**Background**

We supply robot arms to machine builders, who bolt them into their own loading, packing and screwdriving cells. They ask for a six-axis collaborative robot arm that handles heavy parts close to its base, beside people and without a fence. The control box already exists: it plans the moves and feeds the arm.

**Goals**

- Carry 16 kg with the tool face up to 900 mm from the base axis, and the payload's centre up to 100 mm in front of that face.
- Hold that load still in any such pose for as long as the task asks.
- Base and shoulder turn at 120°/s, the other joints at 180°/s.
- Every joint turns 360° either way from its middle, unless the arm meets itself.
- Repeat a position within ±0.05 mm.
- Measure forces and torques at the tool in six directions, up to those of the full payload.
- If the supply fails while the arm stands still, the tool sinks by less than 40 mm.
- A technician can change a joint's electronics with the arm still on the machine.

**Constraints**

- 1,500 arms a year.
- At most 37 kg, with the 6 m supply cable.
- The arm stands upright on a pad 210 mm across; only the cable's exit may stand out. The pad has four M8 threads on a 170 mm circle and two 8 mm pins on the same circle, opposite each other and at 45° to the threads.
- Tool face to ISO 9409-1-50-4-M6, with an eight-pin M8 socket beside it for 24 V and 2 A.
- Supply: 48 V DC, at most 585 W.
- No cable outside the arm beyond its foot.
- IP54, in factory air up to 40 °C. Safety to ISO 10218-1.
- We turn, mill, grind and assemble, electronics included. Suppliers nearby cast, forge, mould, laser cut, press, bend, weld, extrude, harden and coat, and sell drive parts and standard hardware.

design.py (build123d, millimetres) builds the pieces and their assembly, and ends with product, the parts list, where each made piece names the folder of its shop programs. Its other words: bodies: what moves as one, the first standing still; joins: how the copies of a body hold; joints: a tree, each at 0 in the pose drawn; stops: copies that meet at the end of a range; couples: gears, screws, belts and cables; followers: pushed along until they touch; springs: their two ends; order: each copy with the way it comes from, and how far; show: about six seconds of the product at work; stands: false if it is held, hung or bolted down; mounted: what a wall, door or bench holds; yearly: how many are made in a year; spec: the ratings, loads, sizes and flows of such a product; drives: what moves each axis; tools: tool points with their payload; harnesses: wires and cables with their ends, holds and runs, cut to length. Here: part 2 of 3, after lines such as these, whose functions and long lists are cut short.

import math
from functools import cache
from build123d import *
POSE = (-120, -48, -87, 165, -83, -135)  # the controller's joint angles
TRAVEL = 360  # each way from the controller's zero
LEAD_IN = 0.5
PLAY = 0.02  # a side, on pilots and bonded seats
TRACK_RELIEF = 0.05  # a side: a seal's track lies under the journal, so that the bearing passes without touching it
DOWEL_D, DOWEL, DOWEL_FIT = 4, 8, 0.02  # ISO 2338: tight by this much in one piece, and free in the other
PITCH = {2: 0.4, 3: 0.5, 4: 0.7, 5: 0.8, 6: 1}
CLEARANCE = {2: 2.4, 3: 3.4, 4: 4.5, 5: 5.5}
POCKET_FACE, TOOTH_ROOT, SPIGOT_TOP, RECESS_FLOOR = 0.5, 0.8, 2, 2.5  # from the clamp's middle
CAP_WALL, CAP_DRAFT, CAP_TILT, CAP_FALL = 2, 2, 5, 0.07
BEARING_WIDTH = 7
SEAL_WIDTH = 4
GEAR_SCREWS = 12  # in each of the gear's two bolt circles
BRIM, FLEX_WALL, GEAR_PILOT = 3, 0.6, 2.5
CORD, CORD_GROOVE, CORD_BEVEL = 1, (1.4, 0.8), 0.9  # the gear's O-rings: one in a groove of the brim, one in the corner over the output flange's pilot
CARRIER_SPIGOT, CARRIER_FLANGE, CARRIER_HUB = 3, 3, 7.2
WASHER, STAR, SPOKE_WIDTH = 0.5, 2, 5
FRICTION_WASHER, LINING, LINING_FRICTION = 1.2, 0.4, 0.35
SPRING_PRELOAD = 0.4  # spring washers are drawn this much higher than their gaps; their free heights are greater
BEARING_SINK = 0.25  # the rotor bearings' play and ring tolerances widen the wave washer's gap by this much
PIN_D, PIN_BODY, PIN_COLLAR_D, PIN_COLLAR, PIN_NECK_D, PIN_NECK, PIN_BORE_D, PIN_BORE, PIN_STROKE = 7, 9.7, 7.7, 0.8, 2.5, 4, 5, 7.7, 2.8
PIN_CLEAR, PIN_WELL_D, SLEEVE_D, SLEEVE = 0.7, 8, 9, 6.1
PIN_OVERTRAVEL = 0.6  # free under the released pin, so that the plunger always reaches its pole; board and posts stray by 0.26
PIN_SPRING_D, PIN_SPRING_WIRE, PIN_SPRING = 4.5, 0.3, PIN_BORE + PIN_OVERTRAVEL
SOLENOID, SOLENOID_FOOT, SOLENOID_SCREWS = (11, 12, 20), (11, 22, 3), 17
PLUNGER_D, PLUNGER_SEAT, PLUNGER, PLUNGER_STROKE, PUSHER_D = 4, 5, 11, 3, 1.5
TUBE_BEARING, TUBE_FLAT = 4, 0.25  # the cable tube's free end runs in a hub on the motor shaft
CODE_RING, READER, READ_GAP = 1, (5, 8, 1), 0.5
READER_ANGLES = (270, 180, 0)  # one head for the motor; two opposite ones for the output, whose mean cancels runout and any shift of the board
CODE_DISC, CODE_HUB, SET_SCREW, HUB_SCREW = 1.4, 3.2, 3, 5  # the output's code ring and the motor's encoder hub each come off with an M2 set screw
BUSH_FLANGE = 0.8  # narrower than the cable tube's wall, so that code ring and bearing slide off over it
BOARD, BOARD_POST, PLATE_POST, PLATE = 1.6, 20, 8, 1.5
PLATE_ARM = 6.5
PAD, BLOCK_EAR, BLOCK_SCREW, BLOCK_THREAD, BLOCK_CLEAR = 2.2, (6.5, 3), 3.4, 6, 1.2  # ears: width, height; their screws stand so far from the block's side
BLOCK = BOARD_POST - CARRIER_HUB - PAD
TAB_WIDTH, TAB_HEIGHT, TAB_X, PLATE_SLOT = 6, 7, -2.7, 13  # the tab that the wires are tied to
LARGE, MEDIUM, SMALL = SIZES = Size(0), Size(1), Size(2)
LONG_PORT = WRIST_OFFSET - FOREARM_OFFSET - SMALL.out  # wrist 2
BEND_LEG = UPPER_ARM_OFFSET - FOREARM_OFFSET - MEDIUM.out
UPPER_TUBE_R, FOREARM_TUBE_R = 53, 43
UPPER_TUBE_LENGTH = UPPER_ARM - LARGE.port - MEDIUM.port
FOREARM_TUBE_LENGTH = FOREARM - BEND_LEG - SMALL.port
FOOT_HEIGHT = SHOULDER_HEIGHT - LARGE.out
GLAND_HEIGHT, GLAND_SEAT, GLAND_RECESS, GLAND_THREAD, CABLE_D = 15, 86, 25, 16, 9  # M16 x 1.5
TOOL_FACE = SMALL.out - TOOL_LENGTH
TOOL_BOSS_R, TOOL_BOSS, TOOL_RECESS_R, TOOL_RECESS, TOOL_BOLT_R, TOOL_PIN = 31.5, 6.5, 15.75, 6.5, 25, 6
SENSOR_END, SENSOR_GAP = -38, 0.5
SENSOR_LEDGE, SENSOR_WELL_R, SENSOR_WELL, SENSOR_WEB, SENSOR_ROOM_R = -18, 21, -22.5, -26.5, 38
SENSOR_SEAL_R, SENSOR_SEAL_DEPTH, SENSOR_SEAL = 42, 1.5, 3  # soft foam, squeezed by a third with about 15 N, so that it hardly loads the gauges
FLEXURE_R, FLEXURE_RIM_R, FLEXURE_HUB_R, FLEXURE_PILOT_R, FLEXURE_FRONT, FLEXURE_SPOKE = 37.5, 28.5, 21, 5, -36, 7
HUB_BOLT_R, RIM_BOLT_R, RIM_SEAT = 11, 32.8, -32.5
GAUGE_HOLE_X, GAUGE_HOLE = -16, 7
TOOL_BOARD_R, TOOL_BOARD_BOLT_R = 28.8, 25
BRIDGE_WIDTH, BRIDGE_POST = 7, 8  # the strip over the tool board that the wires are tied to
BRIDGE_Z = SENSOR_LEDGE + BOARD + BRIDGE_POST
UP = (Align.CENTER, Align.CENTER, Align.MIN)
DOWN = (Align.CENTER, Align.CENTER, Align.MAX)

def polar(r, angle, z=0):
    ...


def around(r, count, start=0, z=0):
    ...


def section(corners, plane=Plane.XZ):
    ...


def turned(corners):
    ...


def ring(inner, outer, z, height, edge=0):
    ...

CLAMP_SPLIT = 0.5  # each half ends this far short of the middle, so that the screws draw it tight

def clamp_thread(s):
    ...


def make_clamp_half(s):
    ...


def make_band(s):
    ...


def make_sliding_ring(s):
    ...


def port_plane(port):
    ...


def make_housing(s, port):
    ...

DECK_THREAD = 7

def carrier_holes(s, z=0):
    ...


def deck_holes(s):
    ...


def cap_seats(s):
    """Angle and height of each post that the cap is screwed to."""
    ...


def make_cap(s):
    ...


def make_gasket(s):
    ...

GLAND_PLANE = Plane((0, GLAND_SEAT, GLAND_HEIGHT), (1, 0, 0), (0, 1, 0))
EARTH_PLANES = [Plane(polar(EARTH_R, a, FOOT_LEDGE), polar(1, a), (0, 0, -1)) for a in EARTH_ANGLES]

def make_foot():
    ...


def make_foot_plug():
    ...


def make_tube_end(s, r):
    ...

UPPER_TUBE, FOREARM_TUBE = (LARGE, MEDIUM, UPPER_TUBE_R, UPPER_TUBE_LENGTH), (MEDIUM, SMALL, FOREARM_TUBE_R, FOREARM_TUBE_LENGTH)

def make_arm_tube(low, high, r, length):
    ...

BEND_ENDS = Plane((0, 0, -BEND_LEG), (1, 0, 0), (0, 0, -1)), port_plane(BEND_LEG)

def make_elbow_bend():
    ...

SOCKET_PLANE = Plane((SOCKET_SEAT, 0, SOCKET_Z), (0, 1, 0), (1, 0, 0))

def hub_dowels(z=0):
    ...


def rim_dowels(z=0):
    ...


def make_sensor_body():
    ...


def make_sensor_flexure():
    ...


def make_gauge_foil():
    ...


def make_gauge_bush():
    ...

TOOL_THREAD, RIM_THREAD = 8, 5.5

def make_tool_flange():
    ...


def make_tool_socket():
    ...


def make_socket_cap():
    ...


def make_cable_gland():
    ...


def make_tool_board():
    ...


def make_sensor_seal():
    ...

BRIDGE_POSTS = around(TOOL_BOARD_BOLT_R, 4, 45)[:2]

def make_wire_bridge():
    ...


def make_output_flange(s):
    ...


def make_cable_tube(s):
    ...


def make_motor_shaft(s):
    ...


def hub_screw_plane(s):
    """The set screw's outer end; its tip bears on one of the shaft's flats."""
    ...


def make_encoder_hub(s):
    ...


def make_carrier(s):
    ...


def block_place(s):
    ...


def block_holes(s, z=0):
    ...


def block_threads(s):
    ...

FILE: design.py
def block_section(s):
    """An extruded tee: the block between its two ears."""
    side, (ear, thick) = s.block_width / 2, BLOCK_EAR
    half = [(side + ear, 0), (side + ear, thick), (side, thick), (side, BLOCK)]
    return [(y, z, -0.5) for y, z in half] + [(-y, z, -0.5) for y, z in half[::-1]]


def block_relief(s):
    """Radius and height of the room that the brake star turns in."""
    return s.star_r + BLOCK_CLEAR, s.z_star + STAR + BLOCK_CLEAR - s.z_deck - CARRIER_HUB


def make_heat_block(s):
    with BuildPart() as part:
        extrude(section(block_section(s), Plane.YZ.offset(s.block_x)), s.block_length, dir=(1, 0, 0))
        Cylinder(*block_relief(s), align=UP, rotation=(0, 0, 180), mode=Mode.SUBTRACT)
        with Locations(*block_holes(s)):
            Hole(CLEARANCE[3] / 2)
    return part.part


def star_outline(s):
    rim = s.pin_r - PIN_D / 2 - 1
    with BuildSketch() as sketch:
        Circle(rim)
        with PolarLocations(s.star_r - 3, s.spokes, start_angle=s.brake_angle + 180 / s.spokes):
            RectangleRounded(6, SPOKE_WIDTH, 0.5)
        fillet([v for v in sketch.vertices() if abs(math.hypot(v.X, v.Y) - rim) < 0.01 and abs(v.Y) > 0.01], 1)
        Circle(s.seat_r + 0.1, mode=Mode.SUBTRACT)
    return sketch.sketch


def make_star_wheel(s):
    with BuildPart() as part:
        extrude(star_outline(s), STAR)
    return part.part


def pin_profile():
    r, neck, top = PIN_D / 2 - 0.025, PIN_NECK_D / 2, PIN_BODY + PIN_NECK
    return [(0, PIN_BORE), (PIN_BORE_D / 2, PIN_BORE), (PIN_BORE_D / 2, 0), (PIN_COLLAR_D / 2, 0), (PIN_COLLAR_D / 2, PIN_COLLAR), (r, PIN_COLLAR), (r, PIN_BODY, 0.15),
            (neck, PIN_BODY, -0.5), (neck, top, 0.2), (0, top)]


PIN_VENT_D, PIN_VENT_X = 1, 2.25  # lets the air in under the pin as it rises


def make_brake_pin():
    with BuildPart() as part:
        revolve(section(pin_profile()), Axis.Z)
        with Locations((PIN_VENT_X, 0, PIN_BORE - 0.5)):
            Cylinder(PIN_VENT_D / 2, PIN_NECK, align=UP, mode=Mode.SUBTRACT)
    return part.part


def sleeve_profile():
    return [(PIN_D / 2, 0), (SLEEVE_D / 2 - PLAY, 0, 0.2), (SLEEVE_D / 2 - PLAY, SLEEVE), (PIN_D / 2, SLEEVE)]


def make_pin_sleeve():
    return turned(sleeve_profile())


def make_pin_spring():
    return ring(PIN_SPRING_D / 2 - PIN_SPRING_WIRE, PIN_SPRING_D / 2, 0, PIN_SPRING)


def brake_place(s, z):
    return Location(polar(s.pin_r, s.brake_angle, z), (0, 0, s.brake_angle))


def board_holes(s):
    """Place and diameter: cable tube, brake pin, solenoid screws, posts."""
    screws = [(brake_place(s, 0) * Pos(0, way * SOLENOID_SCREWS / 2)).position for way in (-1, 1)]
    return [(Vector(), 2 * s.hub_r + 2), (polar(s.pin_r, s.brake_angle), 2 * PUSHER_D), *[(p, 2.6) for p in screws], *[(polar(s.post_r, a), 3.2) for a in s.posts]]


def make_joint_board(s):
    with BuildPart() as part:
        with BuildSketch():
            Circle(s.board_r)
            with Locations((s.board_flat, 0)):
                RectangleRounded(s.r, s.board_notch, 2, align=(Align.MIN, Align.CENTER), mode=Mode.SUBTRACT)
            for place, d in board_holes(s):
                with Locations(place):
                    Circle(d / 2, mode=Mode.SUBTRACT)
            if s is LARGE:  # for the pegs of the Mega-Fit sockets
                with Locations(*[(s.socket_x + 2.3, s.socket_y["J5"] + way * 8) for way in (-1, 1)],
                               *[(s.socket_x + way * 6.2, s.socket_y[ref] - 2.3) for way in (-1, 1) for ref in ("J1", "J2")]):
                    Circle(3.1 / 2, mode=Mode.SUBTRACT)
        extrude(amount=BOARD)
    return part.part


TAB_ROOT = TAB_X - 2 * PLATE  # where its bend starts


def plate_outline(s, tab=0):
    """The flat, with so much of the tab beyond the start of its bend."""
    with BuildSketch() as sketch:
        Circle(s.plate_r)
        split(bisect_by=Plane.YZ.offset(s.code_r), keep=Keep.BOTTOM)
        for a in s.plate_posts:
            SlotCenterPoint(polar(s.post_r / 2, a), polar(s.post_r, a), PLATE_ARM)
        with Locations(brake_place(s, 0) * Pos(10, 0)):
            RectangleRounded(SOLENOID[0] + 22, SOLENOID[1] + 2, 2, mode=Mode.SUBTRACT)
        with Locations((TAB_ROOT - 2, 0)):
            RectangleRounded(s.r, PLATE_SLOT, 2, align=(Align.MIN, Align.CENTER), mode=Mode.SUBTRACT)
            Rectangle(2 + tab, TAB_WIDTH, align=(Align.MIN, Align.CENTER))
        with Locations(*[polar(s.post_r, a) for a in s.posts]):
            Circle(CLEARANCE[3] / 2, mode=Mode.SUBTRACT)
    return sketch.sketch


def make_shield_plate(s):
    with BuildPart() as part:
        extrude(plate_outline(s), PLATE)
        top = PLATE + TAB_HEIGHT
        extrude(section([(TAB_ROOT - 1, 0), (TAB_X, 0, -2 * PLATE), (TAB_X, top), (TAB_X - PLATE, top), (TAB_X - PLATE, PLATE, -PLATE), (TAB_ROOT - 1, PLATE)]), TAB_WIDTH / 2, both=True)
    return part.part


# ---------------------------------------------------------------- a module's bought pieces
def raceway(s, r):
    """The vee that the crossed rollers run in."""
    middle, roller = s.z_brim - (s.gear_grip + BRIM) / 2, (s.gear_bolt_r - s.spline_r) * 0.4
    return [(r, middle - roller), (r + roller, middle), (r, middle + roller)]


def make_bearing_outer_ring(s):
    inner, low, high = s.spline_r + 0.1, s.z_brim - s.gear_grip, s.z_brim - BRIM
    with BuildPart() as part:
        revolve(section([(inner, low), *raceway(s, inner), (inner, high), (s.gear_r, high), (s.gear_r, low, 0.3)]), Axis.Z)
        with Locations(*around(s.gear_bolt_r, GEAR_SCREWS, s.gear_turn)):
            Hole(CLEARANCE[s.m] / 2)
    return part.part


def make_bearing_inner_ring(s):
    low, high = s.z_spline + s.spline_width, s.z_brim - BRIM - 0.5
    return turned([(s.pitch_r + 1.5, low), (s.spline_r, low, 0.3), *raceway(s, s.spline_r), (s.spline_r, high), (s.pitch_r + 1.5, high)])


def make_circular_spline(s):
    low, high, recess = s.z_spline, s.z_spline + s.spline_width, s.z_spline + GEAR_PILOT + 0.5
    with BuildPart() as part:
        revolve(section([(s.pitch_r + 1, low, LEAD_IN), (s.spline_r, low, 0.3), (s.spline_r, high, 0.3), (s.pitch_r + 0.1, high), (s.pitch_r + 0.1, recess), (s.pitch_r + 1, recess)]), Axis.Z)
        with Locations(*around(s.spline_bolt_r, GEAR_SCREWS)):
            Hole(s.m / 2)
    return part.part


def make_flexspline(s):
    inner, web, brim = s.pitch_r - FLEX_WALL, s.z_brim - 1, s.spline_r + 0.3
    groove = [(s.brim_ring_r + way * CORD_GROOVE[0] / 2, s.z_brim - deep * CORD_GROOVE[1]) for way, deep in ((1, 0), (1, 1), (-1, 1), (-1, 0))]
    with BuildPart() as part:
        revolve(section([(inner, s.z_cam), (s.pitch_r, s.z_cam), (s.pitch_r, web - FLEX_WALL, -1), (brim, web - FLEX_WALL), (brim, s.z_brim - BRIM), (s.gear_r, s.z_brim - BRIM),
                         (s.gear_r, s.z_brim, 0.8), *groove, (brim, s.z_brim), (brim, web), (inner, web, -1 - FLEX_WALL)]), Axis.Z)
        with Locations(*around(s.gear_bolt_r, GEAR_SCREWS, s.gear_turn)):
            Hole(CLEARANCE[s.m] / 2)
    return part.part


def make_wave_generator(s):
    major = s.pitch_r - FLEX_WALL - 0.1
    with BuildPart() as part:
        with BuildSketch(Plane.XY.offset(s.z_cam)):
            Ellipse(major, major - s.pitch_r / 50)
            Circle(s.seat_r + 2, mode=Mode.SUBTRACT)
        extrude(amount=s.spline_width - 2)
        add(ring(s.seat_r, s.seat_r + 4, s.z_cam, s.cam_width, 0.3))
        add(ring(s.tube_r, s.tube_seal[0], s.z_cam, s.tube_seal[1]), mode=Mode.SUBTRACT)
    return part.part


def make_ball_ring(s, seat):
    """The ring of a rotor bearing that has its seat at that radius; the outer one carries balls and shields."""
    balls, middle = s.journal_r + 2, BEARING_WIDTH / 2
    race = balls + 0.05 * (seat > balls)
    shields = [(race, 0.4), (seat - 2.1, 0.4), (seat - 2.1, 0)] if seat > balls else [(race, 0)]
    return turned([*shields, (seat, 0, 0.4), (seat, BEARING_WIDTH, 0.4), *[(r, BEARING_WIDTH - z) for r, z in shields[::-1]], (race, middle + 1.2), (race - 0.9, middle, -1.5), (race, middle - 1.2)])


def make_tube_bearing_ring(s, seat):
    """The ring of the cable tube's bearing that has its seat at that radius."""
    race, middle = s.tube_seat_r + 1.2 + 0.05 * (seat > s.tube_seat_r), TUBE_BEARING / 2
    return turned([(race, 0), (seat, 0, 0.2), (seat, TUBE_BEARING, 0.2), (race, TUBE_BEARING), (race, middle + 0.7), (race - 0.5, middle, -0.8), (race, middle - 0.7)])


def make_friction_washer(s):
    """Its lining lies on top."""
    with BuildPart() as part:
        with BuildSketch():
            Circle(s.washer_r)
            with BuildSketch(mode=Mode.SUBTRACT):
                Circle(s.seat_r + 0.05)
                Rectangle(2 * s.washer_r, 2 * s.flat_r + 0.1, mode=Mode.INTERSECT)
        extrude(amount=FRICTION_WASHER)
    return part.part


def make_lip_seal(shaft_r, outer, width, z):
    return turned([(outer, z, 0.3), (outer, z + width, LEAD_IN), (shaft_r + 0.5, z + width), (shaft_r, z + 1.2), (shaft_r, z + 0.7), (shaft_r + 0.7, z + 0.7),
                   (shaft_r + 0.9, z + width - 1), (outer - 0.8, z + width - 1), (outer - 0.8, z)])


def make_stator(s):
    with BuildPart() as part:
        add(ring(s.gap_r, s.stator_r, s.z_stack, s.stack, 0.4))
        with BuildSketch(Plane.XY.offset(s.z_stack)):
            with PolarLocations(s.gap_r, 18, start_angle=10):
                Rectangle(2, 1.2)
        extrude(amount=s.stack, mode=Mode.SUBTRACT)
    return part.part


def make_end_winding(s):
    return turned([(s.gap_r + 1.3, 0), (s.stator_r - s.stator_rim, 0), (s.stator_r - s.stator_rim, s.overhang, -1), (s.gap_r + 1.3, s.overhang, -2)])


def make_rotor(s):
    with BuildPart() as part:
        add(ring(s.rotor_r, s.gap_r - 0.6, s.z_stack - 2, s.stack + 4, 0.4))
        with BuildSketch(Plane.XY.offset(s.z_stack - 2)):
            with PolarLocations(s.gap_r - 0.6, 20, start_angle=9):
                Rectangle(4, 0.5)
        extrude(amount=s.stack + 4, mode=Mode.SUBTRACT)
    return part.part


def make_wave_washer(inner, outer, thickness, height, waves):
    rise = (height - thickness) / 2
    rims = [Edge.make_spline([polar(r, phase / waves, rise + rise * math.cos(math.radians(phase))) for phase in range(0, 360 * waves, 45)], periodic=True) for r in (inner, outer)]
    with BuildPart() as part:
        extrude(Face.make_surface_from_curves(*rims), thickness, dir=(0, 0, 1))
    return part.part


def make_disc_spring(s):
    thickness, top = s.disc[0], s.disc[1] + SPRING_PRELOAD
    return turned([(s.washer_r, 0), (s.washer_r, thickness), (s.seat_r + 0.2, top), (s.seat_r + 0.2, top - thickness)])


def make_circlip(s):
    with BuildPart() as part:
        with BuildSketch(Plane.XY.offset(s.z_clip)):
            with Locations((-0.5, 0)):
                Circle(s.groove_r + s.clip_width - 0.5)
            with Locations(*[(s.groove_r + 1.6, way * 4) for way in (-1, 1)]):
                Circle(2.4)
                Circle(1, mode=Mode.SUBTRACT)
            Circle(s.groove_r, mode=Mode.SUBTRACT)
            Rectangle(s.r, 3.6, align=(Align.MIN, Align.CENTER), mode=Mode.SUBTRACT)
        extrude(amount=s.clip)
    return part.part


def set_screw_plane(s):
    return Plane(polar(s.tube_seat_r - TUBE_FLAT + SET_SCREW, s.key_angle, s.z_output_code + CODE_DISC + CODE_HUB / 2), z_dir=polar(1, s.key_angle))


def make_output_code_ring(s):
    with BuildPart() as part:
        add(ring(s.tube_seat_r, s.code_r, s.z_output_code, CODE_DISC))
        add(ring(s.tube_seat_r, s.tube_seat_r + SET_SCREW, s.z_output_code + CODE_DISC, CODE_HUB))
        add(ring(s.tube_seat_r, s.tube_seat_r + 1, s.z_tube_bearing + TUBE_BEARING, s.z_output_code - s.z_tube_bearing - TUBE_BEARING))  # stands on the bearing, and so sets the read gap
        with Locations(set_screw_plane(s)):
            Hole(2 / 2, SET_SCREW + 1)
    return part.part


def make_set_screw(length):
    """ISO 4026 M2"""
    with BuildPart() as part:
        revolve(section([(0, -length), (1, -length, 0.5), (1, 0, 0.2), (0, 0)]), Axis.Z)
        with BuildSketch():
            RegularPolygon(0.45, 6, major_radius=False)
        extrude(amount=-1.5, mode=Mode.SUBTRACT)
    return part.part


def make_wire_bush(s):
    r = s.tube_bore_r
    return turned([(r - 1, -0.5, -0.9), (r + BUSH_FLANGE, -0.5), (r + BUSH_FLANGE, 0), (r - PLAY, 0), (r - PLAY, 6, 0.3), (r - 1, 6, 0.3)])


def make_encoder_reader():
    with BuildPart() as part:
        Box(*READER, align=UP)
    return part.part


def make_thermal_pad(s):
    with BuildPart() as part:
        with BuildSketch():
            with Locations((s.block_x + s.block_length / 2, 0)):
                RectangleRounded(s.block_length, s.block_width - 1, 2)
        extrude(amount=PAD)
    return part.part


def make_brake_solenoid():
    with BuildPart() as part:
        with BuildSketch():
            RectangleRounded(*SOLENOID_FOOT[:2], 3)
        extrude(amount=SOLENOID_FOOT[2])
        Box(*SOLENOID, align=UP)
        with Locations((0, 0, PLUNGER_SEAT)):
            Cylinder(PLUNGER_D / 2 + 0.05, PLUNGER + PLUNGER_STROKE, align=UP, mode=Mode.SUBTRACT)
        Hole(PUSHER_D / 2 + 0.05)
        with GridLocations(0, SOLENOID_SCREWS, 1, 2):
            Hole(1)
    return part.part


def make_solenoid_plunger():
    """Its tail stands out at the back, to release the brake by hand."""
    tip, r, top, tail = SMALL.z_pin + PIN_BODY + PIN_NECK - SMALL.z_parts, PUSHER_D / 2, PLUNGER_SEAT + PLUNGER, SOLENOID[2]
    return turned([(0, tip), (r, tip, 0.2), (r, PLUNGER_SEAT), (PLUNGER_D / 2, PLUNGER_SEAT), (PLUNGER_D / 2, top), (r, top), (r, tail, 0.2), (0, tail)])


def post_thread(length):
    return min(6, length - 1.5)


def make_standoff(length):
    with BuildPart() as part:
        with BuildSketch():
            RegularPolygon(2.75, 6, major_radius=False, rotation=30)
        extrude(amount=length)
        Cylinder(1.5, 6, align=DOWN)
        with Locations((0, 0, length)):
            Hole(1.5, post_thread(length))
    return part.part


def make_cap_screw(m, length):
    """ISO 4762"""
    head, key = {2: (3.8, 1.5), 3: (5.5, 2.5), 4: (7, 3), 5: (8.5, 4)}[m]
    with BuildPart() as part:
        revolve(section([(0, -length), (m / 2, -length, 0.12 * m), (m / 2, 0), (head / 2, 0), (head / 2, m, 0.08 * m), (0, m)]), Axis.Z)
        with BuildSketch(Plane.XY.offset(m)):
            RegularPolygon(key / 2, 6, major_radius=False)
        extrude(amount=-0.55 * m, mode=Mode.SUBTRACT)
    return part.part


def make_button_screw():
    """ISO 7380 M3 x 6"""
    with BuildPart() as part:
        revolve(section([(0, -6), (1.5, -6, 0.35), (1.5, 0), (2.85, 0), (2.85, 0.3), (2.2, 1.2, -1.5), (1.2, 1.65), (0, 1.65)]), Axis.Z)
        with BuildSketch(Plane.XY.offset(1.65)):
            RegularPolygon(1, 6, major_radius=False)
        extrude(amount=-1, mode=Mode.SUBTRACT)
    return part.part


def make_o_ring(bore):
    with BuildPart() as part:
        Torus((bore + CORD) / 2, CORD / 2)
    return part.part


def make_dowel():
    return turned([(0, 0), (DOWEL_D / 2, 0, 0.4), (DOWEL_D / 2, DOWEL, 0.4), (0, DOWEL)])


# ---------------------------------------------------------------- where the modules stand
OVER = Rot(180, 0, 0)
FOOT_SEAM = Pos(0, 0, FOOT_HEIGHT)


def port_of(module, port):
    return module * port_plane(port).location


def by_port(seam, port):
    return seam * port_plane(port).location.inverse()


def output_of(module, s, angle):
    return module * Location((0, 0, -s.out), (0, 0, angle))


BASE = FOOT_SEAM * Location((0, 0, LARGE.out), (0, 0, POSE[0] - 90))
SHOULDER_SEAM = port_of(BASE, LARGE.port)
SHOULDER = SHOULDER_SEAM * Location((0, 0, LARGE.out), (0, 0, POSE[1] - 90))
UPPER_TUBE_SEAM = port_of(SHOULDER, LARGE.port)
UPPER_TUBE_END = UPPER_TUBE_SEAM * Pos(0, 0, UPPER_TUBE_LENGTH) * OVER
ELBOW = by_port(UPPER_TUBE_END, MEDIUM.port)
ELBOW_SEAM = output_of(ELBOW, MEDIUM, POSE[2] + 180)
BEND = ELBOW_SEAM * BEND_ENDS[0].location.inverse()
FOREARM_SEAM = port_of(BEND, BEND_LEG)
FOREARM_END = FOREARM_SEAM * Pos(0, 0, FOREARM_TUBE_LENGTH) * OVER
WRIST_1 = by_port(FOREARM_END, SMALL.port)
WRIST_1_SEAM = output_of(WRIST_1, SMALL, 90 - POSE[3])
WRIST_2 = by_port(WRIST_1_SEAM, LONG_PORT)
WRIST_2_SEAM = output_of(WRIST_2, SMALL, 180 - POSE[4])
WRIST_3 = by_port(WRIST_2_SEAM, SMALL.port)
TOOL = output_of(WRIST_3, SMALL, 180 - POSE[5])


def at(place, *point):
    return (place * Pos(*point)).position


def way(place, *direction):
    return at(place, *direction) - place.position


# ---------------------------------------------------------------- list of pieces: how each is modelled, and what it is
GREY, BLUE = "#55595a paint", "#6fa9c4 plastic"
CAST, WROUGHT, STRONG = "aluminium A356", "aluminium 6061-T6", "aluminium 7075-T6"  # castings and forgings are heat treated to T6 before machining
PIECES = {}


def made(name, material, finish, *shape, **more):
    PIECES[name] = shape, {"folder": name.lower().replace(" ", "_"), "material": material, "finish": finish, **more}


def bought(name, sold_as, material, finish, grams, *shape, **more):
    PIECES[name] = shape, {"bought": sold_as, "material": material, "finish": finish, "grams": grams, **more}


def tapped(m, mouths, into, depth, pitch=None, male=False):
    return [{"male": male, "d": m, "pitch": pitch or PITCH[m], "from": Vector(p), "to": Vector(p) + Vector(into) * depth} for p in mouths]


def screw(m, length):
    PIECES[f"Screw M{m}x{length}"] = (make_cap_screw, m, length), {"bought": f"ISO4762 M{m}x{length}"}
    return f"Screw M{m}x{length}"


def post(length):
    bought(f"Standoff {length}", f"male-female hexagon standoff M3 x {length} + 6, 5.5 across flats, brass", "brass", "nickel", round(0.222 * length, 2), make_standoff, length,
           threads=tapped(3, [(0, 0, 0)], (0, 0, -1), 6, male=True) + tapped(3, [(0, 0, length)], (0, 0, -1), post_thread(length)))
    return f"Standoff {length}"


def housing_threads(s):
    return tapped(s.m, around(s.gear_bolt_r, GEAR_SCREWS, s.gear_turn, s.z_brim), (0, 0, 1), s.bulkhead) + tapped(3, deck_holes(s), (0, 0, -1), DECK_THREAD)


RATIO = 101  # 200 and 202 teeth, flexspline held
# Gears, motors, code rings and disc springs are built to the robot maker's sizes; the gears have the ratings of the catalogue's high-torque sets, whose flanges are 142, 110 and 90 across
GEAR_TORQUE = {LARGE: (281, 433), MEDIUM: (140, 204), SMALL: (64, 107)}  # N m: mean, and repeated peak
EFFICIENCY = 0.8
MOTOR = {LARGE: (3.2, 15), MEDIUM: (1.7, 11.3), SMALL: (0.55, 5.5)}  # N m and A without end; the peak torque is 2.8 times that; at full speed they induce 37, 39 and 26 V
LIMITS = {LARGE: (330, 120), MEDIUM: (150, 180), SMALL: (54, 180)}  # the controller's: N m, degrees a second
GRAMS = {  # gear: outer ring, inner ring, circular spline, flexspline, wave generator; motor: stack, each end winding, rotor; bearing: outer, inner; two springs, washer, circlip; tube bearing: outer, inner
    LARGE: (930, 780, 490, 270, 330, 380, 112, 250, 18, 14, 2.8, 2.9, 4.4, 4, 4.5, 2.5),
    MEDIUM: (500, 410, 220, 160, 170, 222, 68, 141, 14, 11, 2, 2.4, 4.5, 2.7, 3.8, 2.1),
    SMALL: (210, 175, 90, 80, 85, 91, 24, 64, 10, 8, 1, 0.6, 1.7, 1.1, 2, 1.1)}

def list_module_pieces(s):
    # the rollers and balls of the bought bearings are part of their outer rings, and so is the lip seal of the gear's output
    n, g = s.name, GRAMS[s]
    gear = f"strain wave reducer, hat type {s.gear} with sealed crossed roller bearing, 100 to 1, {GEAR_TORQUE[s][0]} N m mean, {GEAR_TORQUE[s][1]} N m peak"
    motor = f"frameless torque motor {2 * s.stator_r:g} x {s.stack}, bore {2 * s.rotor_r:g}, {MOTOR[s][0]} N m, 48 V"
    bearing = f"thin section bearing {2 * s.journal_r} x {2 * s.bearing_r} x {BEARING_WIDTH}, radial, sealed, C3"
    tube_bearing = f"thin section bearing {2 * s.tube_seat_r:g} x {2 * s.tube_bearing_r:g} x {TUBE_BEARING} ({s.tube_bearing}), radial, shielded"
    made(f"{n} housing", CAST, GREY, make_housing, s, s.port, threads=housing_threads(s))
    made(f"{n} cap", "PC-ABS", BLUE, make_cap, s)
    made(f"{n} cap gasket", "foam", "black rubber", make_gasket, s)
    made(f"{n} band", "rubber NBR", "black rubber", make_band, s)
    made(f"{n} sliding ring", "PTFE", "white plastic", make_sliding_ring, s, flexible=True)
    made(f"{n} clamp half", STRONG, "aluminium", make_clamp_half, s, threads=tapped(s.m, [(-s.clamp_screw_x, CLAMP_SPLIT, 0)], (0, 1, 0), clamp_thread(s)))
    made(f"{n} output flange", WROUGHT, "aluminium", make_output_flange, s)
    made(f"{n} cable tube", "steel C45", "steel", make_cable_tube, s)
    made(f"{n} motor shaft", "alloy steel 42CrMo4", "steel", make_motor_shaft, s)
    made(f"{n} encoder hub", STRONG, "aluminium", make_encoder_hub, s, threads=tapped(2, [(0, s.hub_flange_r, s.z_hub_screw)], (0, -1, 0), s.hub_flange_r - s.seat_r))
    made(f"{n} bearing carrier", WROUGHT, "aluminium", make_carrier, s, threads=tapped(3, block_threads(s), (0, 0, -1), BLOCK_THREAD))
    made(f"{n} heat block", "aluminium 6063-T6", "aluminium", make_heat_block, s)
    made(f"{n} brake star", "steel C45", "blackened steel", make_star_wheel, s)
    made(f"{n} joint board", "FR4", "green", make_joint_board, s)
    made(f"{n} shield plate", "aluminium 5052-H32", "aluminium", make_shield_plate, s)
    bought(f"{n} crossed roller outer ring", gear, "bearing steel", "ground steel", g[0], make_bearing_outer_ring, s)
    bought(f"{n} crossed roller inner ring", gear, "bearing steel", "ground steel", g[1], make_bearing_inner_ring, s)
    bought(f"{n} circular spline", gear, "ductile iron", "grey steel", g[2], make_circular_spline, s, threads=tapped(s.m, around(s.spline_bolt_r, GEAR_SCREWS, z=s.z_spline), (0, 0, 1), s.spline_width))
    bought(f"{n} flexspline", gear, "alloy steel", "bright steel", g[3], make_flexspline, s)
    bought(f"{n} wave generator", gear, "alloy steel", "bright steel", g[4], make_wave_generator, s)
    bought(f"{n} stator", motor, "laminated silicon steel", "grey steel", g[5], make_stator, s)
    bought(f"{n} end winding", motor, "copper, potted", "copper", g[6], make_end_winding, s)
    bought(f"{n} rotor", motor, "steel ring with neodymium magnets", "nickel", g[7], make_rotor, s)
    bought(f"{n} bearing outer ring", bearing, "bearing steel", "ground steel", g[8], make_ball_ring, s, s.bearing_r)
    bought(f"{n} bearing inner ring", bearing, "bearing steel", "ground steel", g[9], make_ball_ring, s, s.journal_r)
    bought(f"{n} tube bearing outer ring", tube_bearing, "bearing steel", "ground steel", g[14], make_tube_bearing_ring, s, s.tube_bearing_r)
    bought(f"{n} tube bearing inner ring", tube_bearing, "bearing steel", "ground steel", g[15], make_tube_bearing_ring, s, s.tube_seat_r)
    for name, bore in (("brim", 2 * s.brim_ring_r - CORD), ("flange", 2 * s.pitch_r)):
        PIECES[f"{n} {name} O-ring"] = (make_o_ring, bore), {"bought": f"ORING {bore:g}x{CORD}"}
    bought(f"{n} shaft seal", f"rotary shaft seal G {2 * s.journal_r} x {2 * s.seal_r:g} x {SEAL_WIDTH}, NBR", "rubber NBR", "black rubber", 2, make_lip_seal, s.journal_r - TRACK_RELIEF, s.seal_r, SEAL_WIDTH, s.z_hub)
    bought(f"{n} tube seal", f"rotary shaft seal G {2 * s.tube_r} x {2 * s.tube_seal[0]:g} x {s.tube_seal[1]}, NBR", "rubber NBR", "black rubber", 2, make_lip_seal, s.tube_r, *s.tube_seal, s.z_cam)
    thickness, height, free, waves, newtons = s.preload
    bought(f"{n} preload washer", f"wave spring washer for a {2 * s.bearing_r} mm bearing, {thickness} thick, {free} high, {newtons} N at {height + BEARING_SINK:g}", "spring steel", "bright steel", g[10],
           make_wave_washer, s.bearing_r - 2.8, s.bearing_r - 0.2, thickness, height + SPRING_PRELOAD, waves, flexible=True)
    bought(f"{n} brake disc spring", f"disc spring {2 * s.washer_r:g} x {2 * s.seat_r + 0.4:g} x {s.disc[0]}, {s.disc[2]} high, {s.disc[3]} N", "spring steel", "bright steel", g[11], make_disc_spring, s, flexible=True)
    bought(f"{n} thermal pad", f"thermal pad {s.block_length} x {s.block_width - 1} x {PAD}, silicone gap filler cured in place, 5 W/mK, insulating", "silicone", "#d9a0b0 rubber",
           round(0.003 * s.block_length * s.block_width * PAD, 1), make_thermal_pad, s)
    bought(f"{n} wire bush", f"flanged nylon bush {2 * s.tube_bore_r - 2:g} x {2 * s.tube_bore_r:g} x 6.5, flange {2 * (s.tube_bore_r + BUSH_FLANGE):g}", "pa6", "white plastic", round(s.tube_bore_r / 15, 1), make_wire_bush, s)
    bought(f"{n} friction washer", f"slip clutch plate {2 * s.seat_r:g} x {2 * s.washer_r:g} x {FRICTION_WASHER} with two flats, {LINING} dry lining on one face, friction {LINING_FRICTION}", "steel with organic lining", "grey steel", g[12],
           make_friction_washer, s)
    bought(f"{n} circlip", f"shaft circlip DIN 471 {2 * s.seat_r:g} x {s.clip}", "spring steel", "blackened spring steel", g[13], make_circlip, s, flexible=True)
    bought(f"{n} motor encoder ring", f"magnetic code ring {2 * s.code_r:g} x {2 * s.hub_r:g}, axial", "stainless steel with magnetic rubber", "black", round(0.018 * (s.code_r**2 - s.hub_r**2), 1), ring, s.hub_r, s.code_r, s.z_motor_code, CODE_RING, 0.1)
    bought(f"{n} output encoder ring", f"absolute magnetic code ring {2 * s.code_r:g} x {2 * s.tube_seat_r:g}, axial, with hub", "stainless steel with magnetic rubber", "black", round(s.code_r / 2),
           make_output_code_ring, s, threads=tapped(2, [set_screw_plane(s).origin], -set_screw_plane(s).z_dir, SET_SCREW))


for size in SIZES:
    list_module_pieces(size)
SOLENOID_NAME = f"push solenoid 12 V, 3 W, frame 20 x 12 x 11 with a front flange, stroke {PLUNGER_STROKE}"
# The board holds the coil's current at 0.125 A, so the force doesn't fall as it warms (0.75 W cold, 1 W at 100 C). At 100 C the pulse still gives 1.4 N.
SOLENOID_FORCE = (1, 2.4)  # N: held shut, and from the open gap in a 30 ms pulse of 48 V; the pin's spring gives 0.52 and 0.35
made("Wrist 2 housing", CAST, GREY, make_housing, SMALL, LONG_PORT, threads=housing_threads(SMALL))
made("Elbow bend", CAST, GREY, make_elbow_bend)
made("Foot", CAST, "aluminium", make_foot, threads=tapped(4, [p.origin for p in EARTH_PLANES], (0, 0, 1), 9) + tapped(GLAND_THREAD, [GLAND_PLANE.origin], (0, -1, 0), 14, 1.5))
made("Foot plug", "rubber NBR", "black rubber", make_foot_plug)
made("Upper arm tube", WROUGHT, "aluminium", make_arm_tube, *UPPER_TUBE)
made("Upper arm flare", WROUGHT, "aluminium", make_tube_end, LARGE, UPPER_TUBE_R)
made("Upper arm collar", WROUGHT, "aluminium", make_tube_end, MEDIUM, UPPER_TUBE_R)
made("Forearm tube", WROUGHT, "aluminium", make_arm_tube, *FOREARM_TUBE)
made("Forearm flare", WROUGHT, "aluminium", make_tube_end, MEDIUM, FOREARM_TUBE_R)
made("Forearm collar", WROUGHT, "aluminium", make_tube_end, SMALL, FOREARM_TUBE_R)
made("Sensor body", WROUGHT, "aluminium", make_sensor_body, threads=tapped(3, around(TOOL_BOARD_BOLT_R, 4, 45, SENSOR_LEDGE), (0, 0, -1), 5.4) + tapped(8, [SOCKET_PLANE.origin], (-1, 0, 0), 14, 0.5))
made("Sensor flexure", STRONG, "aluminium", make_sensor_flexure, threads=tapped(4, around(HUB_BOLT_R, 6, 30, SENSOR_WEB), (0, 0, -1), 7.5))
made("Tool flange", WROUGHT, "aluminium", make_tool_flange,
     threads=tapped(4, around(RIM_BOLT_R, 8, 22.5, FLEXURE_FRONT), (0, 0, -1), RIM_THREAD) + tapped(6, around(TOOL_BOLT_R, 4, 45, TOOL_FACE), (0, 0, 1), TOOL_THREAD))
made("Tool board", "FR4", "green", make_tool_board)
made("Wire bridge", "aluminium 5052-H32", "aluminium", make_wire_bridge)
made("Sensor seal", "foam", "black rubber", make_sensor_seal)
made("Brake pin", "steel C45", "steel", make_brake_pin)
made("Brake pin sleeve", "steel C45", "steel", make_pin_sleeve)
made("Brake pin spring", "spring steel", "steel", make_pin_spring)
bought("Brake solenoid", SOLENOID_NAME, "steel and copper", "zinc steel", 14, make_brake_solenoid, threads=tapped(2, around(SOLENOID_SCREWS / 2, 2, 90), (0, 0, 1), SOLENOID_FOOT[2]))
bought("Solenoid plunger", SOLENOID_NAME, "nickel-plated steel", "steel", 1.4, make_solenoid_plunger)
bought("Encoder reader", "magnetic encoder read head for boards, 3.3 V, 20 bit, BiSS-C", "epoxy", "black plastic", 0.3, make_encoder_reader)
bought("Strain gauge foil", "strain gauge foil, six bridges with converter, 3.3 V, SPI", "polyimide", "#c8842c plastic", 0.5, make_gauge_foil)
bought("Gauge lead bush", "flanged nylon bush 6 x 7 x 12", "pa6", "white plastic", 0.2, make_gauge_bush)
bought("Tool socket", "circular connector M8 A, 8 pins, panel, front mount, 30 V, 2 A", "brass", "nickel", 6, make_tool_socket, threads=tapped(8, [(0, 0, 0)], (0, 0, -1), 9, 0.5, True))
bought("Socket cap", "push-on dust cap for an M8 connector, clear silicone", "silicone", "clear", 0.3, make_socket_cap)
bought("Cable gland", "screw-in strain relief M16 x 1.5 for the 9 mm robot cable, black nylon, IP68", "pa6", "black plastic", 6, make_cable_gland, threads=tapped(GLAND_THREAD, [(0, 0, 0)], (0, 0, -1), 8, 1.5, True))
bought("Sealing washer", "sealing washer 3.2 x 6 x 0.5, nylon", "pa6", "black plastic", 0.01, ring, 1.6, 3, 0, WASHER)
PIECES["Set screw"] = (make_set_screw, SET_SCREW), {"bought": f"ISO4026 M2x{SET_SCREW}"}
PIECES["Hub set screw"] = (make_set_screw, HUB_SCREW), {"bought": f"ISO4026 M2x{HUB_SCREW}"}
PIECES["Dowel"] = (make_dowel,), {"bought": f"ISO2338 {DOWEL_D}x{DOWEL}"}
PIECES["Button screw"] = (make_button_screw,), {"bought": "ISO7380 M3x6"}

# ---------------------------------------------------------------- copies, joins, joints and order
LINKS = ("base", "shoulder", "upper arm", "forearm", "wrist 1", "wrist 2", "tool end")
PLACES, BODIES = {}, {link: [] for link in LINKS}
JOINS, JOINTS, DRIVES, COUPLES, STOPS, SPRINGS, FOLLOWERS = [], [], [], [], [], [], []


def put(piece, body, place):
    """Places a copy on a body, and gives its name."""
    PLACES.setdefault(piece, []).append(place)
    BODIES.setdefault(body, []).append(f"{piece}-{len(PLACES[piece])}")
    return BODIES[body][-1]


def step(copies, direction, travel=60):
    return {"put": [copies] if isinstance(copies, str) else copies, "from": direction, "travel": travel}


class Module:
    """One joint: its housing stands at place on the link "held", and its output flange at seam on "turned_link"."""

    def __init__(m, number, s, place, seam, held, turned_link, housing=None):
        m.name, m.s, m.place, m.seam, m.held = f"J{number}", s, place, seam, held
        n, spun, slid, pushed, up = s.name, f"{m.name} rotor", f"{m.name} brake", f"{m.name} pin", way(place, 0, 0, 1)
        output, brake, far = seam * Pos(0, 0, s.out), place * brake_place(s, 0), 2.4 * s.r
        rotor = place * Rot(0, 0, 90)  # the hub's set screw looks over the low side of the rim

        def fixed(piece, z=0):
            return put(f"{n} {piece}", held, place * Pos(0, 0, z))

        def spinning(piece, z=0):
            return put(f"{n} {piece}", spun, rotor * Pos(0, 0, z))

        def post_at(length, angle, z):
            return put(post(length), held, place * Location(polar(s.post_r, angle, z), (0, 0, angle)))

        m.housing = put(housing or f"{n} housing", held, place)
        m.stator, shaft, magnets, cam = fixed("stator"), spinning("motor shaft"), spinning("rotor"), spinning("wave generator")
        m.windings = [fixed("end winding", s.z_stack + s.stack), put(f"{n} end winding", held, place * Pos(0, 0, s.z_stack) * OVER)]
        front, rear = ([fixed("bearing outer ring", z), spinning("bearing inner ring", z)] for z in (s.z_floor - BEARING_WIDTH, s.z_rear))
        preload, carrier, shaft_seal, tube_seal = fixed("preload washer", s.z_rear + BEARING_WIDTH), fixed("bearing carrier"), fixed("shaft seal"), spinning("tube seal")
        carrier_screws = [put(screw(3, 8), held, place * Pos(p)) for p in carrier_holes(s, s.z_deck + CARRIER_FLANGE)]
        gear = [fixed("flexspline"), fixed("crossed roller outer ring"), put(f"{n} crossed roller inner ring", turned_link, output), put(f"{n} circular spline", turned_link, output)]
        gear_screws = [put(screw(s.m, s.gear_grip + s.bulkhead), held, place * Pos(p) * OVER) for p in around(s.gear_bolt_r, GEAR_SCREWS, s.gear_turn, s.z_brim - s.gear_grip)]
        m.flange, tube = put(f"{n} output flange", turned_link, seam), put(f"{n} cable tube", turned_link, place * Rot(0, 0, s.key_angle))
        brim_ring, flange_ring = fixed("brim O-ring", s.z_brim - CORD_GROOVE[1] / 2), put(f"{n} flange O-ring", turned_link, output * Pos(0, 0, s.z_spline + GEAR_PILOT + 0.1))
        flange_screws = [put(screw(s.m, s.flange_screw), turned_link, seam * Pos(p) * OVER) for p in around(s.spline_bolt_r, GEAR_SCREWS, z=RECESS_FLOOR + s.m)]
        # the star is held by friction only, so that it slips when the pin falls in at speed
        clutch = [spinning("friction washer", s.z_brake), put(f"{n} brake star", spun, place * Pos(0, 0, s.z_star)), put(f"{n} friction washer", spun, rotor * Pos(0, 0, s.z_clip - s.disc[1]) * OVER),
                  spinning("brake disc spring", s.z_clip - s.disc[1]), spinning("circlip")]
        motor_code, output_code = spinning("motor encoder ring"), put(f"{n} output encoder ring", turned_link, place)
        set_screw, bush = put("Set screw", turned_link, place * set_screw_plane(s).location), put(f"{n} wire bush", turned_link, seam * Pos(0, 0, RECESS_FLOOR))
        top_bush = put(f"{n} wire bush", turned_link, place * Pos(0, 0, s.z_output_code + CODE_DISC + CODE_HUB) * OVER)
        hub, steady = spinning("encoder hub"), [spinning("tube bearing outer ring", s.z_tube_bearing), put(f"{n} tube bearing inner ring", turned_link, place * Pos(0, 0, s.z_tube_bearing))]
        hub_screw, seat = put("Hub set screw", spun, rotor * hub_screw_plane(s).location), place * block_place(s)
        block, filler = put(f"{n} heat block", held, seat), put(f"{n} thermal pad", held, seat * Pos(0, 0, BLOCK))
        block_screws = [put(screw(3, 8), held, seat * Pos(p)) for p in block_holes(s, BLOCK_EAR[1])]
        m.board, m.plate, m.slider = fixed("joint board", s.z_board), fixed("shield plate", s.z_plate), put(f"{n} sliding ring", turned_link, place * Pos(0, 0, -0.2))
        readers = [put("Encoder reader", held, place * Location(polar(s.reader_r, a, z), (0, 0, a))) for a, z in zip(READER_ANGLES, (s.z_board - READER[2], s.z_parts, s.z_parts))]
        m.solenoid, plunger = put("Brake solenoid", held, brake * Pos(0, 0, s.z_parts)), put("Solenoid plunger", slid, brake * Pos(0, 0, s.z_parts))
        well = brake * Pos(0, 0, s.z_well)
        pin, spring, sleeve = put("Brake pin", pushed, brake * Pos(0, 0, s.z_pin)), put("Brake pin spring", held, well), put("Brake pin sleeve", held, brake * Pos(0, 0, s.z_sleeve))
        solenoid_screws = [put(screw(2, 5), held, brake * Pos(p) * OVER) for p in around(SOLENOID_SCREWS / 2, 2, 90, s.z_board)]
        low_posts, middle_posts = [post_at(BOARD_POST, a, s.z_deck) for a in s.posts], [post_at(PLATE_POST, a, s.z_parts) for a in s.plate_posts]
        top_posts = [post_at(length, a, z - length) for length, (a, z) in zip(s.cap_posts, cap_seats(s))]
        gasket, cap = fixed("cap gasket"), fixed("cap")
        cap_washers, cap_screws = ([put(piece, held, place * Pos(polar(s.post_r, a, z + CAP_WALL + lift))) for a, z in cap_seats(s)] for piece, lift in (("Sealing washer", 0), ("Button screw", WASHER)))

        # the cable tube's retaining compound cures once the bearing has centred its free end
        JOINS.extend([[m.stator, m.housing, "glue"], [magnets, shaft, "glue"], [front[1], shaft, "press"], [rear[1], shaft, "press"], [cam, shaft, "press"],
                      [shaft_seal, m.housing, "press"], [tube_seal, cam, "press"], [tube, m.flange, "glue"], [bush, tube, "glue"], [clutch[-1], shaft, "snap"],
                      [top_bush, tube, "glue"], [filler, block, "glue"], [motor_code, hub, "glue"], [steady[0], hub, "glue"], [sleeve, carrier, "glue"], *[[reader, m.board, "solder"] for reader in readers]])

        sense = 1 if number < 4 else -1  # the wrist's axes point out of their outputs
        rated, (peak, speed) = int(MOTOR[s][0] * RATIO * EFFICIENCY), LIMITS[s]
        JOINTS.extend([
            {"name": m.name, "type": "hinge", "on": LINKS[number - 1], "moves": LINKS[number], "at": place.position, "axis": up * sense, "range": [-TRAVEL - POSE[number - 1], TRAVEL - POSE[number - 1]]},
            {"name": spun, "type": "hinge", "on": held, "moves": spun, "at": place.position, "axis": up * sense},
            {"name": slid, "type": "slide", "on": held, "moves": slid, "at": at(brake, 0, 0, s.z_parts), "axis": up, "range": [0, PLUNGER_STROKE]},  # 0: under power, pin pushed clear
            {"name": pushed, "type": "slide", "on": held, "moves": pushed, "at": well.position, "axis": up, "range": [-PIN_OVERTRAVEL, PIN_STROKE]}])
        FOLLOWERS.append({"joint": pushed, "between": [pin, plunger], "toward": 1})
        COUPLES.append({"follows": spun, "drive": m.name, "ratio": RATIO if held == LINKS[number - 1] else -RATIO, "between": [cam, gear[3] if held == LINKS[number - 1] else gear[0]], "unit": True})
        DRIVES.extend([{"joint": m.name, "by": [m.stator, magnets], "rated": rated, "peak": peak, "speed": speed, "brake": True},
                       {"joint": slid, "by": [m.solenoid, plunger], "rated": SOLENOID_FORCE[0], "peak": SOLENOID_FORCE[1], "speed": 150}])
        STOPS.extend([*[{"joint": slid, "at": end, "between": [plunger, m.solenoid]} for end in (0, PLUNGER_STROKE)],
                      {"joint": pushed, "at": -PIN_OVERTRAVEL, "between": [pin, carrier]}, {"joint": pushed, "at": PIN_STROKE, "between": [pin, sleeve]}])
        SPRINGS.append({"copy": spring, "from": [held, well.position], "to": [pushed, at(well, 0, 0, PIN_SPRING)]})

        m.building = [
            {"group": f"{m.name} shaft", "steps": [{"put": [shaft]}, step(magnets, up), step(rear, up), step(front, -up)]},
            {"group": f"{m.name} carrier", "steps": [{"put": [carrier]}, step(spring, up), step(pin, up), step(sleeve, up)]},
            {"group": f"{m.name} output", "steps": [{"put": [m.flange]}, step(tube, up), step(bush, -up), step(flange_ring, up, far)]},
            {"group": f"{m.name} hub", "steps": [{"put": [hub]}, step(motor_code, up)]},
            {"group": f"{m.name} board", "steps": [{"put": [m.board]}, step(readers[0], -up), step(readers[1:], up), step([m.solenoid, plunger], up), step(solenoid_screws, -up)]},
            {"group": m.name, "steps": [
                {"put": [m.housing]}, *[step(c, up, far) for c in ([m.stator, *m.windings], f"@{m.name} shaft", preload, f"@{m.name} carrier", carrier_screws)],
                *[step(c, -up, far) for c in (shaft_seal, brim_ring, gear, gear_screws, cam, tube_seal, f"@{m.name} output", flange_screws, m.slider)],
                *[step(c, up, far) for c in (*clutch, f"@{m.name} hub")], step(hub_screw, way(rotor, 0, 1, 0), 8),
                *[step(c, up, far) for c in (steady, block, block_screws, low_posts, filler, f"@{m.name} board", output_code)],
                step(set_screw, way(place, set_screw_plane(s).z_dir), 6), *[step(c, up, far) for c in (top_bush, middle_posts, m.plate, top_posts)]]}]
        m.closing = [step(c, up, 80) for c in (gasket, cap, cap_washers, cap_screws)]


def coupling(s, seam, body, toothed, pocketed, slider=None):
    """Two half clamps, their screws and the band over one seam; gives their steps. Where the seam turns, the band grips a ring that slides on the housing."""
    sides = seam, seam * Rot(0, 0, 180)
    halves = [put(f"{s.name} clamp half", body, side) for side in sides]
    screws = [put(screw(s.m, s.clamp_screw), body, side * Location((s.clamp_screw_x, s.clamp_seat, 0), (-90, 0, 0))) for side in sides]
    JOINS.extend([half, flange, "clamp"] for half in halves for flange in (toothed, pocketed))
    band = put(f"{s.name} band", body, seam)
    JOINS.extend([[slider, band, "press"]] if slider else [])
    return [*[step(c, way(side, 0, 1, 0), s.r) for c, side in zip(halves + screws, sides * 2)], {"put": [band], "in_place": "opened"}]


J1 = Module(1, LARGE, BASE, FOOT_SEAM, "shoulder", "base")
J2 = Module(2, LARGE, SHOULDER, SHOULDER_SEAM, "upper arm", "shoulder")
J3 = Module(3, MEDIUM, ELBOW, ELBOW_SEAM, "upper arm", "forearm")
J4 = Module(4, SMALL, WRIST_1, WRIST_1_SEAM, "forearm", "wrist 1")
J5 = Module(5, SMALL, WRIST_2, WRIST_2_SEAM, "wrist 1", "wrist 2", "Wrist 2 housing")
J6 = Module(6, SMALL, WRIST_3, TOOL, "wrist 2", "tool end")
MODULES = J1, J2, J3, J4, J5, J6

EARTH_TAG = 0.8  # the ring terminal under the earth screw
foot, foot_plug, gland = put("Foot", "base", Location()), put("Foot plug", "base", Location()), put("Cable gland", "base", GLAND_PLANE.location)
earth_screws = [put(screw(4, 8), "base", plane.offset(EARTH_TAG).location) for plane in EARTH_PLANES]
upper_tube, bend, forearm_tube = put("Upper arm tube", "upper arm", UPPER_TUBE_SEAM), put("Elbow bend", "forearm", BEND), put("Forearm tube", "forearm", FOREARM_SEAM)
upper_ends = put("Upper arm flare", "upper arm", UPPER_TUBE_SEAM), put("Upper arm collar", "upper arm", UPPER_TUBE_END)
forearm_ends = put("Forearm flare", "forearm", FOREARM_SEAM), put("Forearm collar", "forearm", FOREARM_END)
JOINS.extend([end, tube, "weld"] for tube, ends in ((upper_tube, upper_ends), (forearm_tube, forearm_ends)) for end in ends)  # laser butt welds, dressed flush before anodising
sensor_body, flexure, foil, tool_flange = (put(piece, "tool end", TOOL) for piece in ("Sensor body", "Sensor flexure", "Strain gauge foil", "Tool flange"))
sensor_seal = put("Sensor seal", "tool end", TOOL * Pos(0, 0, SENSOR_END + SENSOR_SEAL_DEPTH - SENSOR_SEAL))
hub_pins, rim_pins = ([put("Dowel", "tool end", TOOL * Pos(p)) for p in places] for places in (hub_dowels(SENSOR_WEB - DOWEL / 2), rim_dowels(FLEXURE_FRONT - DOWEL / 2)))
tool_board, tool_socket = put("Tool board", "tool end", TOOL * Pos(0, 0, SENSOR_LEDGE)), put("Tool socket", "tool end", TOOL * SOCKET_PLANE.location)
socket_cap = put("Socket cap", "tool end", TOOL * SOCKET_PLANE.location)
gauge_bush = put("Gauge lead bush", "tool end", TOOL * Pos(GAUGE_HOLE_X, 0, SENSOR_WELL))
rim_screws = [put(screw(4, 8), "tool end", TOOL * Pos(p)) for p in around(RIM_BOLT_R, 8, 22.5, RIM_SEAT)]
hub_screws = [put(screw(4, 10), "tool end", TOOL * Pos(p)) for p in around(HUB_BOLT_R, 6, 30, SENSOR_WELL)]
tool_board_screws = [put("Button screw", "tool end", TOOL * Pos(p)) for p in around(TOOL_BOARD_BOLT_R, 4, 45, SENSOR_LEDGE + BOARD)[2:]]
bridge_posts, bridge_screws = ([put(piece, "tool end", TOOL * Pos(p.X, p.Y, z)) for p in BRIDGE_POSTS] for piece, z in ((post(BRIDGE_POST), SENSOR_LEDGE + BOARD), ("Button screw", BRIDGE_Z + PLATE)))
bridge = put("Wire bridge", "tool end", TOOL * Pos(0, 0, BRIDGE_Z))
JOINS.extend([*[[pin, flexure, "press"] for pin in hub_pins], *[[pin, tool_flange, "press"] for pin in rim_pins]])
JOINS.extend([[foil, flexure, "glue"], [gauge_bush, sensor_body, "glue"], [foot_plug, foot, "press"], [socket_cap, tool_socket, "press"]])  # all screws but those of the caps and the earth also have thread locker


def axis_of(seam):
    return way(seam, 0, 0, 1)


ORDER = [
    *[group for m in MODULES for group in m.building],
    *[{"group": name, "steps": [{"put": [tube]}, step(ends[0], -axis_of(seam)), step(ends[1], axis_of(seam))]}
      for name, tube, ends, seam in (("upper tube", upper_tube, upper_ends, UPPER_TUBE_SEAM), ("forearm tube", forearm_tube, forearm_ends, FOREARM_SEAM))],
    {"group": "flange", "steps": [{"put": [tool_flange]}, step(rim_pins, axis_of(TOOL))]},
    {"group": "flexure", "steps": [{"put": [flexure]}, step(hub_pins, axis_of(TOOL)), step(foil, -axis_of(TOOL)), step("@flange", -axis_of(TOOL)), step(rim_screws, axis_of(TOOL))]},
    {"group": "tool end", "steps": [{"put": [sensor_body]}, step(sensor_seal, -axis_of(TOOL)), step("@flexure", -axis_of(TOOL)), step(hub_screws, axis_of(TOOL)),
                                    step(gauge_bush, axis_of(TOOL)), step(tool_board, axis_of(TOOL)), *[step(c, axis_of(TOOL)) for c in (tool_board_screws, bridge_posts, bridge, bridge_screws)],
                                    step(tool_socket, way(TOOL, 1, 0, 0))]},
    {"put": [foot]}, step(gland, (0, 1, 0)), step(earth_screws, (0, 0, -1), 20),
    step("@J1", axis_of(FOOT_SEAM)), *coupling(LARGE, FOOT_SEAM, "base", J1.flange, foot, J1.slider),
    step("@J2", axis_of(SHOULDER_SEAM)), *coupling(LARGE, SHOULDER_SEAM, "shoulder", J2.flange, J1.housing, J2.slider),
    step("@upper tube", axis_of(UPPER_TUBE_SEAM)), *coupling(LARGE, UPPER_TUBE_SEAM, "upper arm", upper_ends[0], J2.housing),
    step("@J3", -axis_of(UPPER_TUBE_END)), *coupling(MEDIUM, UPPER_TUBE_END, "upper arm", upper_ends[1], J3.housing),
    step(bend, -axis_of(ELBOW_SEAM)), *coupling(MEDIUM, ELBOW_SEAM, "forearm", J3.flange, bend, J3.slider),
    step("@forearm tube", axis_of(FOREARM_SEAM)), *coupling(MEDIUM, FOREARM_SEAM, "forearm", forearm_ends[0], bend),
    step("@J4", -axis_of(FOREARM_END)), *coupling(SMALL, FOREARM_END, "forearm", forearm_ends[1], J4.housing),
    step("@J5", -axis_of(WRIST_1_SEAM)), *coupling(SMALL, WRIST_1_SEAM, "wrist 1", J4.flange, J5.housing, J4.slider),
    step("@J6", -axis_of(WRIST_2_SEAM)), *coupling(SMALL, WRIST_2_SEAM, "wrist 2", J5.flange, J6.housing, J5.slider),
    step("@tool end", -axis_of(TOOL)), *coupling(SMALL, TOOL, "tool end", J6.flange, sensor_body, J6.slider),
    *[closing for m in MODULES for closing in m.closing], step(socket_cap, way(TOOL, 1, 0, 0), 10), step(foot_plug, (0, 0, -1), 20)]

# ---------------------------------------------------------------- wiring
# 48 V (7.5 A without end, 12.2 A peak) and an RS-485 bus come from the control box through the base cable, and go from board to board through the hollow shafts as two twisted pairs.
# The control box, which is left out, plans moves within 585 W and cuts the 48 V above 15 A; it also holds the braking resistor and the bus's other end resistor.
# Fuses stand where the wire gets thinner: AWG16 to the shoulder, 8 A and AWG18 to the elbow, 5 A and AWG22 through the wrist, 2 A on the tool board.
# On an emergency stop the box slows the arm and opens the 48 V. Under 40 V or over 54 V each joint stops its bridge and lets its brake pin rise; a suppressor takes what the motor returns until then.
# Each joint board has two processors that check each other, each with its own output read head and its own measure of the 48 V; either one alone stops the bridge and sets the brake.
# Its step-down converters make 12 V (0.6 A) for the gate drivers, and 3.3 V (0.35 A) for processors, bus and the three encoder readers, which are soldered to it.
# Its three half bridges feed the motor through J5, J7 reads the winding's thermistor, and Q7 and Q8 in series switch the brake solenoid's 48 V through J6, with a shunt that measures its current.
# Every bus socket has a suppressor array beside it, and each measured phase shunt is read through a pair of tracks of its own.
# The tool board makes 3.3 V, and 0, 12 or 24 V (2 A) for the tool; J3 reads the force sensor and J2 serves the tool socket.
# The pairs are fine-stranded torsion wire; they are tied with each joint at the middle of its range, and run in nylon bushes at both ends of its tube.
HARNESSES = []
# A motor that holds a pose carries 1.41 times its rated current in one phase without end: 21.2, 16 and 7.8 A. The elbow has two leads and two contacts for each phase.
PHASE_WIRE = {LARGE: ("AWG12", 1, 23), MEDIUM: ("AWG16", 2, 10), SMALL: ("AWG16", 1, 10)}  # size, leads a phase, amps of a contact on that wire
PAIRS = {"power": (("+48V", "red"), ("GND", "black")), "bus": (("BUS_A", "white"), ("BUS_B", "black"))}
BUS_WIRE = ("AWG24", 0.05)
BUNDLE_R, LEAD_PITCH = 2.3, 2.1
LEADS = {  # free lengths: motor, thermistor, brake, power and bus to the shaft's tie, power and bus to the port's tie
    LARGE: (104, 105, 22, 65, 70, 54, 45),
    MEDIUM: (79, 90, 24, 50, 55, 48, 39),
    SMALL: (73, 90, 26, 37, 45, 31, 27)}


def plug(m, ref, **more):
    return {"board": m.board, "ref": ref, **more}


def unit_leads(m):
    s, brake = m.s, m.place * brake_place(m.s, m.s.z_parts + SOLENOID[2])
    z, riser = s.z_stack + s.stack + s.overhang / 2, (s.carrier_r + s.room_r) / 2 + 1
    motor, sensor = ({"on": m.windings[0], "by": "lead", "at": at(m.place, polar(s.stator_r - s.stator_rim, s.lead_angle, z) + polar(aside, s.lead_angle + 90)), "out": way(m.place, polar(1, s.lead_angle)),
                      "row": way(m.place, polar(1, s.lead_angle + 90))} for aside in (-1.5, 4.2))
    coil = {"on": m.solenoid, "by": "lead", "at": at(brake, SOLENOID[0] / 2, 3, -4), "out": way(brake, 1, 0, 0), "row": way(brake, 0, 1, 0)}
    rise = [[at(m.place, polar(riser, angle, height)) for height in (s.z_deck + 3, s.z_parts + 12)] for angle in (s.lead_angle - 1, s.lead_angle + 7)]
    size, count, contact = PHASE_WIRE[s]
    phases = [lead for lead in zip("UVW", ("yellow", "green", "blue")) for _ in range(count)]
    if count > 1:  # they leave the winding in two rows
        motor["pins"] = {str(k + 1): motor["at"] + (motor["row"] * (k // 2 - 1) + axis_of(m.place) * (k % 2 - 0.5)) * LEAD_PITCH for k in range(len(phases))}
    HARNESSES.extend([
        {"name": f"{m.name} motor leads", "after": m.plate, "ends": {"motor": motor, "drive": plug(m, "J5", fitted_in_place=True, amps=contact)}, "runs": [["motor", LEADS[s][0], *rise[0], "drive"]],
         "wires": [[phase, f"motor.{k}", f"drive.{k}", f"{size} PTFE flex {colour}", round(math.sqrt(2) * MOTOR[s][1] / count, 1)] for k, (phase, colour) in enumerate(phases, 1)]},
        {"name": f"{m.name} thermistor leads", "after": m.plate, "ends": {"motor": sensor, "drive": plug(m, "J7")}, "runs": [{"via": ["motor", LEADS[s][1], *rise[1], "drive"], "cover": "twisted"}],
         "wires": [[net, f"motor.{k}", f"drive.{k}", "AWG30 PTFE white", 0.001] for k, net in ((1, "T_MOTOR"), (2, "GND"))]},
        {"name": f"{m.name} brake leads", "after": m.plate, "ends": {"coil": coil, "drive": plug(m, "J6")}, "runs": [["coil", LEADS[s][2], "drive"]],
         "wires": [["+48V", "coil.1", "drive.1", "AWG26 PTFE red", 0.13], ["BRAKE", "coil.2", "drive.2", "AWG26 PTFE black", 0.13]]}])


def shaft_side(m, **when):
    """For power and for bus: the plug, the tie, the way between them, and the way from the tie out of the module."""
    s = m.s
    return [(plug(m, ref, fitted_in_place=True, keyed="label", **when), {"tie": m.plate, "at": at(m.place, TAB_X + BUNDLE_R, y, s.z_plate + PLATE + TAB_HEIGHT / 2), "along": axis_of(m.place), **when},
             [length], [at(m.place, 0, y, z) for z in (0, RECESS_FLOOR - s.out)]) for ref, y, length in zip(("J1", "J3"), (1.2, -1.8), LEADS[s][3:5])]

def port_side(m, power="J2"):
    s, x = m.s, m.s.room_r - BUNDLE_R
    return [(plug(m, ref), {"tie": m.housing, "at": at(m.place, x, y, s.z_tie), "along": axis_of(m.place)}, [length], [at(m.place, x - 2, y, s.window + 4), at(m.place, s.r + 5, y, 1)])
            for ref, y, length in zip((power, "J4"), (-1.2, 1.8), LEADS[s][5:])]


def tool_side():
    y, z = BRIDGE_POSTS[0].Y, BRIDGE_Z + PLATE + 1.3
    return [({"board": tool_board, "ref": ref}, {"tie": bridge, "at": at(TOOL, 0, y + shift, z), "along": way(TOOL, 1, 0, 0)}, [length, at(TOOL, -11, 10, -2)], [at(TOOL, 12, 10, -3)])
            for ref, shift, length in (("J1", 1.2, 37), ("J4", -1.2, 30))]


def twisted(*via):
    return {"via": list(via), "cover": "twisted"}


def pair(kind, one, other, size, amps, first=1, fused=False):
    return [[("FUSED>" if fused and net == "+48V" else "") + net, f"{one}.{first + k}", f"{other}.{1 + k}", f"{size} PTFE flex {colour}", amps] for k, (net, colour) in enumerate(PAIRS[kind])]


def link(name, after, near, far, length, size, amps, through=(), fused=False, bus_length=None):
    for kind, wire, free, (plug_1, tie_1, tail_1, way_1), (plug_2, tie_2, tail_2, way_2) in zip(PAIRS, ((size, amps), BUS_WIRE), (length, bus_length or length), near, far):
        HARNESSES.append({"name": f"{name} {kind}", "after": after, "ends": {"near plug": plug_1, "far plug": plug_2}, "holds": {"near": tie_1, "far": tie_2},
                          "runs": [twisted("near", *tail_1, "near plug"), twisted("near", free, *way_1, *through, *way_2[::-1], "far"), twisted("far", *tail_2, "far plug")],
                          "wires": pair(kind, "near plug", "far plug", *wire, fused=fused)})
